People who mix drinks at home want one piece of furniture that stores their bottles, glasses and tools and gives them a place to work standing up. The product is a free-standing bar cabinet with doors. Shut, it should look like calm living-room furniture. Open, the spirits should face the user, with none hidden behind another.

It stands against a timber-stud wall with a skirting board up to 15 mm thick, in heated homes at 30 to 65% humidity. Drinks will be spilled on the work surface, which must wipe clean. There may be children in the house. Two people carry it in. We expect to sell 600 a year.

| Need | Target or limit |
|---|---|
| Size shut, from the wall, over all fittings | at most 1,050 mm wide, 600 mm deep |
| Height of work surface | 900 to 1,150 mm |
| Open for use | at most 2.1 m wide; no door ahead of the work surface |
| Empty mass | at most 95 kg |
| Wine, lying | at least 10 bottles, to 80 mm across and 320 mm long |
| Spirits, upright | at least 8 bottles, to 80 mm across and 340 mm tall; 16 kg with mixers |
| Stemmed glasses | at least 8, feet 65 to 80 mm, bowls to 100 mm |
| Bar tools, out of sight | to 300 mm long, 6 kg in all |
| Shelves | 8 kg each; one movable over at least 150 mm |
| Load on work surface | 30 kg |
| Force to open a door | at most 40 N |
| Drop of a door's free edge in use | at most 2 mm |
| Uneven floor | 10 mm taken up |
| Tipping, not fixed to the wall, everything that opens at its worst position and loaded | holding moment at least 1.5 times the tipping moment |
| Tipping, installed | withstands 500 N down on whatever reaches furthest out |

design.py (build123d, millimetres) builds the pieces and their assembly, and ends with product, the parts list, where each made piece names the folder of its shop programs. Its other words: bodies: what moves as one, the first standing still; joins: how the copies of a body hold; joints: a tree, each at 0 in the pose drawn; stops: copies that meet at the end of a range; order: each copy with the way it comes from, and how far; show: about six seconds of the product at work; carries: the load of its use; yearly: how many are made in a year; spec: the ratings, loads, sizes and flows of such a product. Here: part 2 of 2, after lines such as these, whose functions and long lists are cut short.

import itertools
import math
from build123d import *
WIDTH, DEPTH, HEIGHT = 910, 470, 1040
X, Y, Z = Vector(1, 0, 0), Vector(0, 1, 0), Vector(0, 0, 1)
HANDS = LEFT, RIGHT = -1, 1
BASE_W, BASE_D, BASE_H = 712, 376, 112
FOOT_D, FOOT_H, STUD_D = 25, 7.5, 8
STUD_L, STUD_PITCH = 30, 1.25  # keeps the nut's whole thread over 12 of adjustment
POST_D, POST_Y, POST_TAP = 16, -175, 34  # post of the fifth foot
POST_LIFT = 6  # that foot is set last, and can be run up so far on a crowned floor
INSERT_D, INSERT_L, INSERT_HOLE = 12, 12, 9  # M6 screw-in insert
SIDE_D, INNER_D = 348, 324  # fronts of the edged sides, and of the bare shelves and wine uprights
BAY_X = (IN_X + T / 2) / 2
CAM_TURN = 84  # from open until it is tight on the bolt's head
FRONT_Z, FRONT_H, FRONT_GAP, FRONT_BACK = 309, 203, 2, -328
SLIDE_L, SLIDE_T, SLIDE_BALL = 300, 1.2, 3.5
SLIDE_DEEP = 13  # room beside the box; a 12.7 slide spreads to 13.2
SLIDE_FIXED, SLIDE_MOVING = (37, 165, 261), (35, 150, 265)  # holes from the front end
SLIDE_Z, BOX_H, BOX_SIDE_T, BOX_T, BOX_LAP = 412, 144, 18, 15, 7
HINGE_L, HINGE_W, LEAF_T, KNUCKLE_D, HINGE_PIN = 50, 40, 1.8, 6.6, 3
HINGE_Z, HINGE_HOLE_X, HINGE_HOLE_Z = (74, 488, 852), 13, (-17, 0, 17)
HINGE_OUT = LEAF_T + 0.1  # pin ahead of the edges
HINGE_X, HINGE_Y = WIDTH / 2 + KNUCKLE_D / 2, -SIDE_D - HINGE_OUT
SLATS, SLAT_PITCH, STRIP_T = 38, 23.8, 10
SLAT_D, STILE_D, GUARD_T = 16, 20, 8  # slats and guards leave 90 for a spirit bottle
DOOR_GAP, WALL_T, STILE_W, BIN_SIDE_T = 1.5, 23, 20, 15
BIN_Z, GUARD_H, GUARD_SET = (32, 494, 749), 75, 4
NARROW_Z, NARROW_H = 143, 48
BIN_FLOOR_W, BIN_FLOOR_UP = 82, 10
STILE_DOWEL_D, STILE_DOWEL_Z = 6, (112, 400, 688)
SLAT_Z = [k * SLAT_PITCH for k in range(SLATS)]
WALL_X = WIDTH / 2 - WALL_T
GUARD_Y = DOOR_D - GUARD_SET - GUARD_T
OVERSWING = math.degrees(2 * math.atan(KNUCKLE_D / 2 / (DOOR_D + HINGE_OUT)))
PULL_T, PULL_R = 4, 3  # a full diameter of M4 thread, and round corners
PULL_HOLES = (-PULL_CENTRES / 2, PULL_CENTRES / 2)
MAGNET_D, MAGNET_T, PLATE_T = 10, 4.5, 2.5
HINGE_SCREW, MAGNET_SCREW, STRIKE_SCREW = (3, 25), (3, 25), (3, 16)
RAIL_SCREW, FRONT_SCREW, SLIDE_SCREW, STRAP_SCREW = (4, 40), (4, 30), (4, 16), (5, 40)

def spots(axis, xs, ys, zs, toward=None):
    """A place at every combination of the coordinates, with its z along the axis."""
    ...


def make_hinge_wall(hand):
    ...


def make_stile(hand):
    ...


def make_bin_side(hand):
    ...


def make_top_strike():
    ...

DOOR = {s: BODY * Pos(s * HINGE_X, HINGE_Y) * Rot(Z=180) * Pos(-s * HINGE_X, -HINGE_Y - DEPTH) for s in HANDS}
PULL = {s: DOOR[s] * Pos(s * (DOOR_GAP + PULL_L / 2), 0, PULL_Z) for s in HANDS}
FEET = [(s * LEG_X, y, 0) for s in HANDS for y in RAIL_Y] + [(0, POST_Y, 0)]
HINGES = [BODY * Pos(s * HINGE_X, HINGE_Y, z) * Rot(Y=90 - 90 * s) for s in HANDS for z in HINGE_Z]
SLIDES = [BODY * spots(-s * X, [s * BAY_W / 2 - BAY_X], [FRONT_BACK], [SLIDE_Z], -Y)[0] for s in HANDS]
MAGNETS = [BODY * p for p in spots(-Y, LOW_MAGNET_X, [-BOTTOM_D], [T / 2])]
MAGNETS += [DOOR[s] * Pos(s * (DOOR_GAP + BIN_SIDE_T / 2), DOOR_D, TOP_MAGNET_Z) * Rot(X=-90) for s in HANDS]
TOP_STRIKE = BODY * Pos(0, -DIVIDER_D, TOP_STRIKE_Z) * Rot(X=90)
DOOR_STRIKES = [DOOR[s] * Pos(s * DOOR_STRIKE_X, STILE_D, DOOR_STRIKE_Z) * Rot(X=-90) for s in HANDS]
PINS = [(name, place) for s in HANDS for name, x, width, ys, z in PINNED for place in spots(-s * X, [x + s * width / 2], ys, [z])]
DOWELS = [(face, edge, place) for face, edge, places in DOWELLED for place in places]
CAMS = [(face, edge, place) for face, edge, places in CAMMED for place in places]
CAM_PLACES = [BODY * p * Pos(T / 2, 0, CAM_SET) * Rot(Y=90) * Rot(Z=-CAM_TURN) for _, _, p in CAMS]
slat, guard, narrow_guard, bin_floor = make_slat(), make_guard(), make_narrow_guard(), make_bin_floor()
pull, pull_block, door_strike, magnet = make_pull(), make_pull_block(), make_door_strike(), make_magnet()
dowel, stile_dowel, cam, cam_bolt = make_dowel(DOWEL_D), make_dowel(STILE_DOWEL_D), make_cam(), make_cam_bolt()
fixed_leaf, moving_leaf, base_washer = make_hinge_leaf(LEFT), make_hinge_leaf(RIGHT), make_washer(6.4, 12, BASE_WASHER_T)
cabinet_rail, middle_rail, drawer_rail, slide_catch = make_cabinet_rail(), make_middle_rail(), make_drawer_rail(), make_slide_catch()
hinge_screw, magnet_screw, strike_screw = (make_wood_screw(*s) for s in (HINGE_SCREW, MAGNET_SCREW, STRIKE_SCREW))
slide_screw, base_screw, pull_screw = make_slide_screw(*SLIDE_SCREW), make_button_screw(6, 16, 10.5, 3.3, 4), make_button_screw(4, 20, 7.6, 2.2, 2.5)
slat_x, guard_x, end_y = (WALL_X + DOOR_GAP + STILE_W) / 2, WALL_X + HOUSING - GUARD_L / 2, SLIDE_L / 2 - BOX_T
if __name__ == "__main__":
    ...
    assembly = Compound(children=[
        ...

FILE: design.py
        *[p * middle_rail for p in SLIDES],  # Middle rail
        *[p * drawer_rail for p in SLIDES],  # Drawer rail
        *[p * slide_catch for p in SLIDES],  # Slide catch
        *[p * Pos(-x, 0, SLIDE_T) * slide_screw for p in SLIDES for x in SLIDE_FIXED],  # Slide screw

        *[p * Pos(-x, 0, SLIDE_DEEP - SLIDE_T) * Rot(X=180) * slide_screw for p in SLIDES for x in SLIDE_MOVING],  # Slide screw
        DOOR[LEFT] * Pos(-WALL_X, 0, 0) * make_hinge_wall(LEFT),  # Left hinge wall-1
        DOOR[RIGHT] * Pos(WALL_X, 0, 0) * make_hinge_wall(RIGHT),  # Right hinge wall-1
        DOOR[LEFT] * Pos(-DOOR_GAP, 0, 0) * make_stile(LEFT),  # Left stile-1
        DOOR[RIGHT] * Pos(DOOR_GAP, 0, 0) * make_stile(RIGHT),  # Right stile-1
        DOOR[LEFT] * Pos(-DOOR_GAP, 0, 0) * make_bin_side(LEFT),  # Left bin side-1
        DOOR[RIGHT] * Pos(DOOR_GAP, 0, 0) * make_bin_side(RIGHT),  # Right bin side-1
        *[DOOR[s] * p * stile_dowel for s in HANDS for p in spots(Y, [s * (DOOR_GAP + BIN_SIDE_T / 2)], [STILE_D], STILE_DOWEL_Z)],  # Stile dowel
        *[DOOR[s] * Pos(s * slat_x, 0, z) * slat for s in HANDS for z in SLAT_Z],  # Slat
        *[DOOR[s] * Pos(s * guard_x, GUARD_Y, z) * guard for s in HANDS for z in BIN_Z],  # Guard
        *[DOOR[s] * Pos(s * guard_x, GUARD_Y, NARROW_Z) * narrow_guard for s in HANDS],  # Narrow guard
        *[DOOR[s] * Pos(s * guard_x, GUARD_Y - BIN_FLOOR_W, z + BIN_FLOOR_UP) * bin_floor for s in HANDS for z in BIN_Z],  # Bin floor
        *[PULL[s] * Pos(0, SLAT_D / 2, 0) * Rot(Z=90 - 90 * s) * pull_block for s in HANDS],  # Pull block
        *[PULL[s] * pull for s in HANDS],  # Pull
        *[PULL[s] * p * pull_screw for s in HANDS for p in spots(Y, PULL_HOLES, [SLAT_D], [0])],  # Pull screw
        *[p * fixed_leaf for p in HINGES],  # Fixed leaf
        *[p * moving_leaf for p in HINGES],  # Moving leaf
        *[h * p * hinge_screw for s in HANDS for h in HINGES for p in spots(-Y, [s * HINGE_HOLE_X], [HINGE_OUT - LEAF_T], HINGE_HOLE_Z)],  # Hinge screw
        *[p * magnet for p in MAGNETS],  # Magnet
        TOP_STRIKE * make_top_strike(),  # Top strike-1
        *[p * door_strike for p in DOOR_STRIKES],  # Door strike
        *[p * Pos(0, 0, MAGNET_T) * magnet_screw for p in MAGNETS],  # Magnet screw
        *[p * Pos(0, 0, PLATE_T) * strike_screw for p in DOOR_STRIKES + [TOP_STRIKE]],  # Strike screw
    ])


def copies(name, count, batch=0):
    """The names of a batch of copies; the left door's batch is 0, the right door's 1."""
    return [f"{name}-{batch * count + k + 1}" for k in range(count)]


def made(material, finish, *names):
    return {name: {"folder": name.lower().replace(" ", "_"), "material": material, "finish": finish} for name in names}


def bought(name, material, finish, **more):
    return {"bought": name, "material": material, "finish": finish, **more}


def thread(male, d, pitch, low, high):
    return [{"male": male, "d": d, "pitch": pitch, "from": [0, 0, low], "to": [0, 0, high]}]


def wood_screw(size, finish="zinc steel"):
    return {"bought": "WOOD {}x{}".format(*size), "finish": finish}


def put(names, way=None, travel=40):
    names = [names] if isinstance(names, str) else names
    return {"put": names} if way is None else {"put": names, "from": list(way), "travel": travel}


def group(name, *steps):
    return {"group": name, "steps": list(steps)}


def edged(panel, *steps):
    """A panel with its oak glued on, and what is then fitted to it."""
    return group(panel, put(panel), *[put(band, way) for band, on, way in EDGED if on == panel], *steps)


def dowels(face=None, edge=None):
    return [f"Dowel-{k}" for k, (f, e, _) in enumerate(DOWELS, 1) if face in (None, f) and edge in (None, e)]


def cam_bolts(panel):
    return [f"Cam bolt-{k}" for k, (face, _, _) in enumerate(CAMS, 1) if face == panel]


def lock_cam(k, place):
    axis = place.z_axis.direction
    return {**put(f"Cam-{k}", axis, 20), "turn": {"at": list(place.position), "axis": list(axis), "angle": CAM_TURN}}


OAK, BLACK = "oak", "#1c1c1e paint"
HINGE = "swaged butt hinge 50 x 40 x 1.8, black steel, 3 screws a leaf, 15 kg a pair"
SLIDE = "soft-close telescopic ball slide 45 x 300 with release catch, 35 kg a pair"
pieces = {
    **made("plywood", OAK, "Top", "Bottom", "Left side", "Right side", "Divider", "Fixed shelf", "Adjustable shelf", "Wine cap",
           "Wine upright", "Drawer front", "Drawer side", "Drawer back", "Drawer inner front", "Drawer floor"),
    **made("MDF", "#2b2523 paint", "Back"),
    **made("oak", OAK, "Shelf nosing", "Stem rail", "Stem end rail", "Left hinge wall", "Right hinge wall", "Left stile", "Right stile",
           "Left bin side", "Right bin side", "Slat", "Guard", "Narrow guard", "Bin floor", "Pull block", "Top lipping", "Top end edging", "Bottom edging",
           "Bottom end edging", "Side edging", "Divider edging", "Upright edging", "Shelf edging", "Drawer edging", "Drawer end edging"),
    **made("steel DC01", BLACK, "Bottle tray", "Top strike"),
    **made("steel DC01", "brass", "Door strike"),
    **made("mild steel S235", BLACK, "Leg runner", "Leg post", "Leg top", "Base rail", "Cross tube", "Centre post", "Pull"),
    "Glass": bought("tempered glass 910 x 470 x 8, satin-etched, black", "glass", "#34363b paint"),
    "Pad": bought("self-adhesive polyurethane pad 20 x 2", "polyurethane", "black rubber"),
    "Foot": bought("levelling glide M8 x 30, base 25, hexagon 13, 100 kg", "zinc steel", "black plastic", grams=15, threads=thread(True, STUD_D, STUD_PITCH, FOOT_H, FOOT_H + STUD_L)),
    "Rivet nut": bought("blind rivet nut M8, flat head, sheet 0.5-3, steel", "zinc steel", "blackened steel", threads=thread(False, STUD_D, STUD_PITCH, -16.5, -8.5)),
    "Insert": bought("screw-in insert nut M6 x 12, flush, for a 9 mm hole in wood", "zinc alloy", "zinc",
                     threads=thread(False, 6, 1, -INSERT_L, -4) + thread(True, INSERT_D, -3.5, -INSERT_L, 0)),

    "Dowel": bought("beech dowel pin 8 x 30", "beech", "beech"),
    "Stile dowel": bought("beech dowel pin 6 x 30", "beech", "beech"),
    "Cam": bought("cam-lock disc 15 for 18 board, black zinc", "zinc", "blackened steel"),
    "Cam bolt": bought("cam-lock bolt 24 with wood thread", "zinc steel", "zinc steel", threads=thread(True, 6.2, -2.2, -11, 0)),
    "Shelf pin": bought("shelf support pin 5 x 16, steel, 15 kg", "mild steel", "blackened steel"),
    "Magnet": bought("countersunk pot magnet 10 x 4.5 for a 3 mm screw, neodymium in a steel cup, 10 N", "neodymium magnet", "nickel"),
    "Fixed leaf": bought(HINGE, "mild steel", "blackened steel"),
    "Moving leaf": bought(HINGE, "mild steel", "blackened steel"),
    "Cabinet rail": bought(SLIDE, "zinc steel", "zinc steel", grams=178),
    "Middle rail": bought(SLIDE, "zinc steel", "zinc steel", grams=168),
    "Drawer rail": bought(SLIDE, "zinc steel", "zinc steel", grams=134),
    "Slide catch": bought(SLIDE, "acetal (POM)", "black plastic", flexible=True),
    "Slide screw": bought("flat-headed wood screw 4 x 16", "zinc steel", "zinc steel", threads=thread(True, 4, -1.8, -SLIDE_SCREW[1], 0)),
    "Wall strap": bought("anti-tip strap 25 x 500, black webbing with two eyes and a cam buckle, 1 kN", "polyester webbing", "black fabric", grams=30),
    "Strap washer": bought("large or penny washer ISO7093 M5, 15 x 1, zinc steel", "mild steel", "zinc steel"),

    "Strap screw": bought("pan-head wood screw 5 x 40", "zinc steel", "zinc steel", threads=thread(True, 5, -2.2, -STRAP_SCREW[1], 0)),
    "Base screw": {"bought": "ISO7380 M6x16"},
    "Base washer": {"bought": "ISO7089 M6"},
    "Pull screw": {"bought": "ISO7380 M4x20", "finish": "blackened steel"},
    "Hinge screw": wood_screw(HINGE_SCREW, "blackened steel"),
    "Strike screw": wood_screw(STRIKE_SCREW, "blackened steel"),
    "Magnet screw": wood_screw(MAGNET_SCREW),
    "Rail screw": wood_screw(RAIL_SCREW),
    "Front screw": wood_screw(FRONT_SCREW),
}
pieces["Pull"]["threads"] = [{"male": False, "d": 4, "pitch": 0.7, "from": [x, 0, 0], "to": [x, -PULL_T, 0]} for x in PULL_HOLES]
pieces["Centre post"]["threads"] = thread(False, STUD_D, STUD_PITCH, 0, POST_TAP)

# What moves, what is joined, and the sub-assemblies
EDGED = [(f"{name}-{k}", panel, s * way) for k, s in enumerate(HANDS, 1) for name, panel, way in (  # the oak, its panel, the way it faces
    ("Top end edging", "Top-1", X), ("Bottom end edging", "Bottom-1", X), ("Drawer end edging", "Drawer front-1", X), ("Drawer edging", "Drawer front-1", Z))]
EDGED += [(f"{name}-{k}", panel, -Y) for name, panels in {
    "Top lipping": ["Top-1"], "Bottom edging": ["Bottom-1"], "Side edging": ["Left side-1", "Right side-1"], "Divider edging": ["Divider-1"],
    "Upright edging": copies("Wine upright", 3), "Shelf edging": ["Fixed shelf-1", "Wine cap-1"], "Shelf nosing": ["Fixed shelf-2", "Adjustable shelf-1"],
}.items() for k, panel in enumerate(panels, 1)]
box_walls = [*copies("Drawer side", 2), "Drawer back-1", "Drawer inner front-1"]
bodies = {"body": [], "left slide": ["Middle rail-1"], "right slide": ["Middle rail-2"],
          "drawer": [*box_walls, "Drawer floor-1", "Drawer front-1", *copies("Drawer edging", 2), *copies("Drawer end edging", 2),
                     *copies("Front screw", 4), *copies("Drawer rail", 2), *copies("Slide catch", 2), *copies("Slide screw", 6, 1)]}
# The drawer rides on both slides, and comes out when their catches are lifted; here it rides on the left one
joints = [{"name": name, "type": "slide", "on": on, "moves": name, "at": [-BAY_X, FRONT_BACK, BASE_H + SLIDE_Z], "axis": [0, -1, 0], "range": [0, SLIDE_L / 2]}
          for name, on in (("left slide", "body"), ("right slide", "body"), ("drawer", "left slide"))]
joints[1]["after"] = {"left slide": SLIDE_L / 2}
for k, (at, out) in enumerate(zip(FEET, (0, 0, 0, 0, POST_LIFT)), 1):
    bodies[f"foot {k}"] = [f"Foot-{k}"]
    joints.append({"name": f"foot {k}", "type": "screw", "on": "body", "moves": f"foot {k}", "at": list(at), "axis": [0, 0, -1],
                   "pitch": STUD_PITCH, "range": [360 * (mm - out) / STUD_PITCH for mm in (0, STUD_L)], "comes_out": True})
stops = [{"joint": "left slide", "at": SLIDE_L / 2, "between": ["Middle rail-1", "Cabinet rail-1"]},
         {"joint": "right slide", "at": SLIDE_L / 2, "between": ["Middle rail-2", "Cabinet rail-2"]},
         {"joint": "drawer", "at": SLIDE_L / 2, "between": ["Slide catch-1", "Middle rail-1"]}]
joins = [[f"Dowel-{k}", panel, "glue"] for k, (face, edge, _) in enumerate(DOWELS, 1) for panel in (face, edge)]
joins += [[side, wall, "glue"] for side in box_walls[:2] for wall in box_walls[2:]] + [["Drawer floor-1", wall, "glue"] for wall in box_walls]
joins += [[band, panel, "glue"] for band, panel, _ in EDGED]
joins += [[name, f"Shelf pin-{k}", "rests"] for k, (name, _) in enumerate(PINS, 1)]
joins += [join for pad in copies("Pad", 8) for join in ([pad, "Top-1", "glue"], ["Glass-1", pad, "rests"])]
joins += [["Cross tube-1", other, "weld"] for other in ("Base rail-1", "Base rail-2", "Centre post-1")]  # all welds are MIG
legs, sides, doors = [], [], []

for k, (s, hand) in enumerate(zip(HANDS, ("Left", "Right"))):
    door, side, wall, stile, bin_side = f"{hand.lower()} door", *(f"{hand} {name}-1" for name in ("side", "hinge wall", "stile", "bin side"))
    runner, top, posts = f"Leg runner-{k + 1}", f"Leg top-{k + 1}", copies("Leg post", 2, k)
    filler, pull_copy, strike_copy, top_magnet = f"Pull block-{k + 1}", f"Pull-{k + 1}", f"Door strike-{k + 1}", f"Magnet-{k + 3}"
    slats, floors, pegs = copies("Slat", SLATS, k), copies("Bin floor", 3, k), copies("Stile dowel", 3, k)
    guards, catch_screws = [*copies("Guard", 3, k), f"Narrow guard-{k + 1}"], [f"Magnet screw-{k + 3}", f"Strike screw-{k + 1}"]
    bodies[door] = [wall, stile, bin_side, filler, pull_copy, strike_copy, top_magnet, *slats, *guards, *floors, *pegs, *catch_screws,
                    *copies("Pull screw", 2, k), *copies("Moving leaf", 3, k), *copies("Hinge screw", 9, k + 2)]
    joints.append({"name": door, "type": "hinge", "on": "body", "moves": door, "at": [s * HINGE_X, HINGE_Y, BASE_H + HINGE_Z[1]],
                   "axis": [0, 0, -s], "range": [-OVERSWING, 180]})
    # Shut, a door stops on both its magnets, which also hold it; only the upper one is named
    stops += [{"joint": door, "at": 180, "between": [top_magnet, "Top strike-1"]}, {"joint": door, "at": -OVERSWING, "between": [wall, side]}]
    joins += [[post, other, "weld"] for post, rail in zip(posts, copies("Base rail", 2)) for other in (runner, top, rail)]
    joins += [[nut, runner, "crimp"] for nut in copies("Rivet nut", 2, k)]  # set with a rivet-nut tool
    joins += [[one, end, "glue"] for one in slats for end in (wall, stile)] + [[one, end, "glue"] for one in guards + floors for end in (wall, bin_side)]
    joins += [[peg, end, "glue"] for peg in pegs for end in (stile, bin_side)] + [[stile, bin_side, "glue"]]
    joins += [[filler, other, "glue"] for other in (stile, *slats[-2:])] + [[floor, guard_copy, "glue"] for floor, guard_copy in zip(floors, guards)]
    legs.append(group(f"leg {k + 1}", put(runner), put(posts, Z), put(top, Z)))
    sides.append(edged(side, put(cam_bolts(side), -s * X), put(dowels(side), -s * X)))
    doors += [group(f"free edge {k + 1}", put(stile), put(pegs, -Y), put(bin_side, -Y)),
              group(door, put(wall), put(guards, s * X), put(floors, s * X), put(f"@free edge {k + 1}", s * X),  # glued in the white, and clamped square
                    put(slats, Y), put(filler, Y),  # laid into the finished frame from the front; then the door is lacquered
                    put(pull_copy, Y), put(copies("Pull screw", 2, k), -Y), put([top_magnet, strike_copy], -Y), put(catch_screws, -Y),
                    put(copies("Fixed leaf", 3, k) + copies("Moving leaf", 3, k), -Y), put(copies("Hinge screw", 9, k + 2), -Y)),
              put(f"@{door}", -Y), put(copies("Hinge screw", 9, k), -Y)]
sides[0]["steps"] += [put(["Cabinet rail-1", "Middle rail-1"], X), put(copies("Slide screw", 3), X)]

product = {
    "name": "Bar cabinet with louvred storage doors",
    "yearly": 600,
    "pieces": pieces, "bodies": bodies, "joins": joins, "joints": joints, "stops": stops,
    "order": [
        *legs,
        group("base", put("@leg 1"), put(copies("Base rail", 2), X), put("@leg 2", X), put("Cross tube-1", -Z, 60), put("Centre post-1", -Z),
              put(copies("Rivet nut", 4), -Z), put(copies("Foot", 5), -Z)),  # the frame is coated before the nuts go in
        edged("Bottom-1", put(copies("Insert", 4), -Z), put(cam_bolts("Bottom-1") + dowels("Bottom-1"), Z), put(copies("Magnet", 2), -Y), put(copies("Magnet screw", 2), -Y)),
        *[edged(panel) for panel in (*copies("Wine upright", 3), *copies("Fixed shelf", 2), "Wine cap-1", "Adjustable shelf-1", "Drawer front-1")],
        edged("Divider-1", put(["Cabinet rail-2", "Middle rail-2"], -X), put(copies("Slide screw", 3, 1), -X), put("Top strike-1", -Y), put("Strike screw-3", -Y),
              put(dowels("Divider-1", "Wine cap-1") + dowels("Divider-1", "Fixed shelf-1"), -X), put(dowels("Divider-1", "Fixed shelf-2"), X),
              put("@Wine cap-1", -X), put("@Fixed shelf-1", -X), put("@Fixed shelf-2", X), put(dowels("Wine cap-1"), -Z)),
        *sides, edged("Top-1", put(cam_bolts("Top-1") + dowels("Top-1"), -Z)),
        group("carcass", put("@Bottom-1"), *[put(upright, Z) for upright in copies("@Wine upright", 3)], put("@Divider-1", Z), put("Back-1", Z),
              put("@Left side-1", -X), put("@Right side-1", X), put("@Top-1", Z),
              *[lock_cam(k, place) for k, place in enumerate(CAM_PLACES, 1)],  # on its back, while base and trays are out of the way
              put("@base", -Z), put(copies("Base washer", 4), -Z, 50), put(copies("Base screw", 4), -Z, 50)),
        put("@carcass"),
        put(copies("Stem rail", 2) + copies("Stem end rail", 2), -Z), put(copies("Rail screw", 8), -Z, 50),
        group("drawer", put("Drawer floor-1"), put("Drawer back-1", Y), put("Drawer inner front-1", -Y), put("Drawer side-1", -X), put("Drawer side-2", X),
              put("@Drawer front-1", -Y), put(copies("Front screw", 4), Y), put(["Drawer rail-1", "Slide catch-1"], -X), put(copies("Slide screw", 3, 2), -X),
              put(["Drawer rail-2", "Slide catch-2"], X), put(copies("Slide screw", 3, 3), X)),
        put("@drawer", -Y, 2 * SLIDE_L),
        *[put(copies("Shelf pin", len(PINS) // 2, k), -s * X, 20) for k, s in enumerate(HANDS)],
        *[{"put": names, "path": [[0, 0, 20], [0, -SIDE_D, 0]]} for names in (copies("Bottle tray", 8), ["@Adjustable shelf-1"])],
        *doors,
        put("Wall strap-1", Y), put("Strap washer-1", Y), put("Strap screw-1", Y, 50),
        put(copies("Pad", 8), Z), put("Glass-1", Z),  # on site, once the cabinet is level and strapped to the wall
    ],
    "show": [{"move": {"left door": 180, "right door": 180}, "seconds": 1.6}, {"move": {"left door": 0, "right door": 0}, "seconds": 1.8},
             *[{"move": {"left slide": out, "right slide": out, "drawer": out}, "seconds": 1.3} for out in (SLIDE_L / 2, 0)]],
    "carries": [{"on": ["Glass-1"], "newtons": 345}, {"on": ["Bottom-1"], "newtons": 335}, {"on": ["Adjustable shelf-1"], "newtons": 100},
                {"on": ["Drawer floor-1"], "newtons": 67}, {"on": copies("Bin floor", 6), "newtons": 2 * 88}, {"on": copies("Bottle tray", 8), "newtons": 110},
                {"on": copies("Fixed shelf", 2), "newtons": 2 * 180}],
    "spec": {"size": [None, None, HEIGHT], "grams": 78000},
}
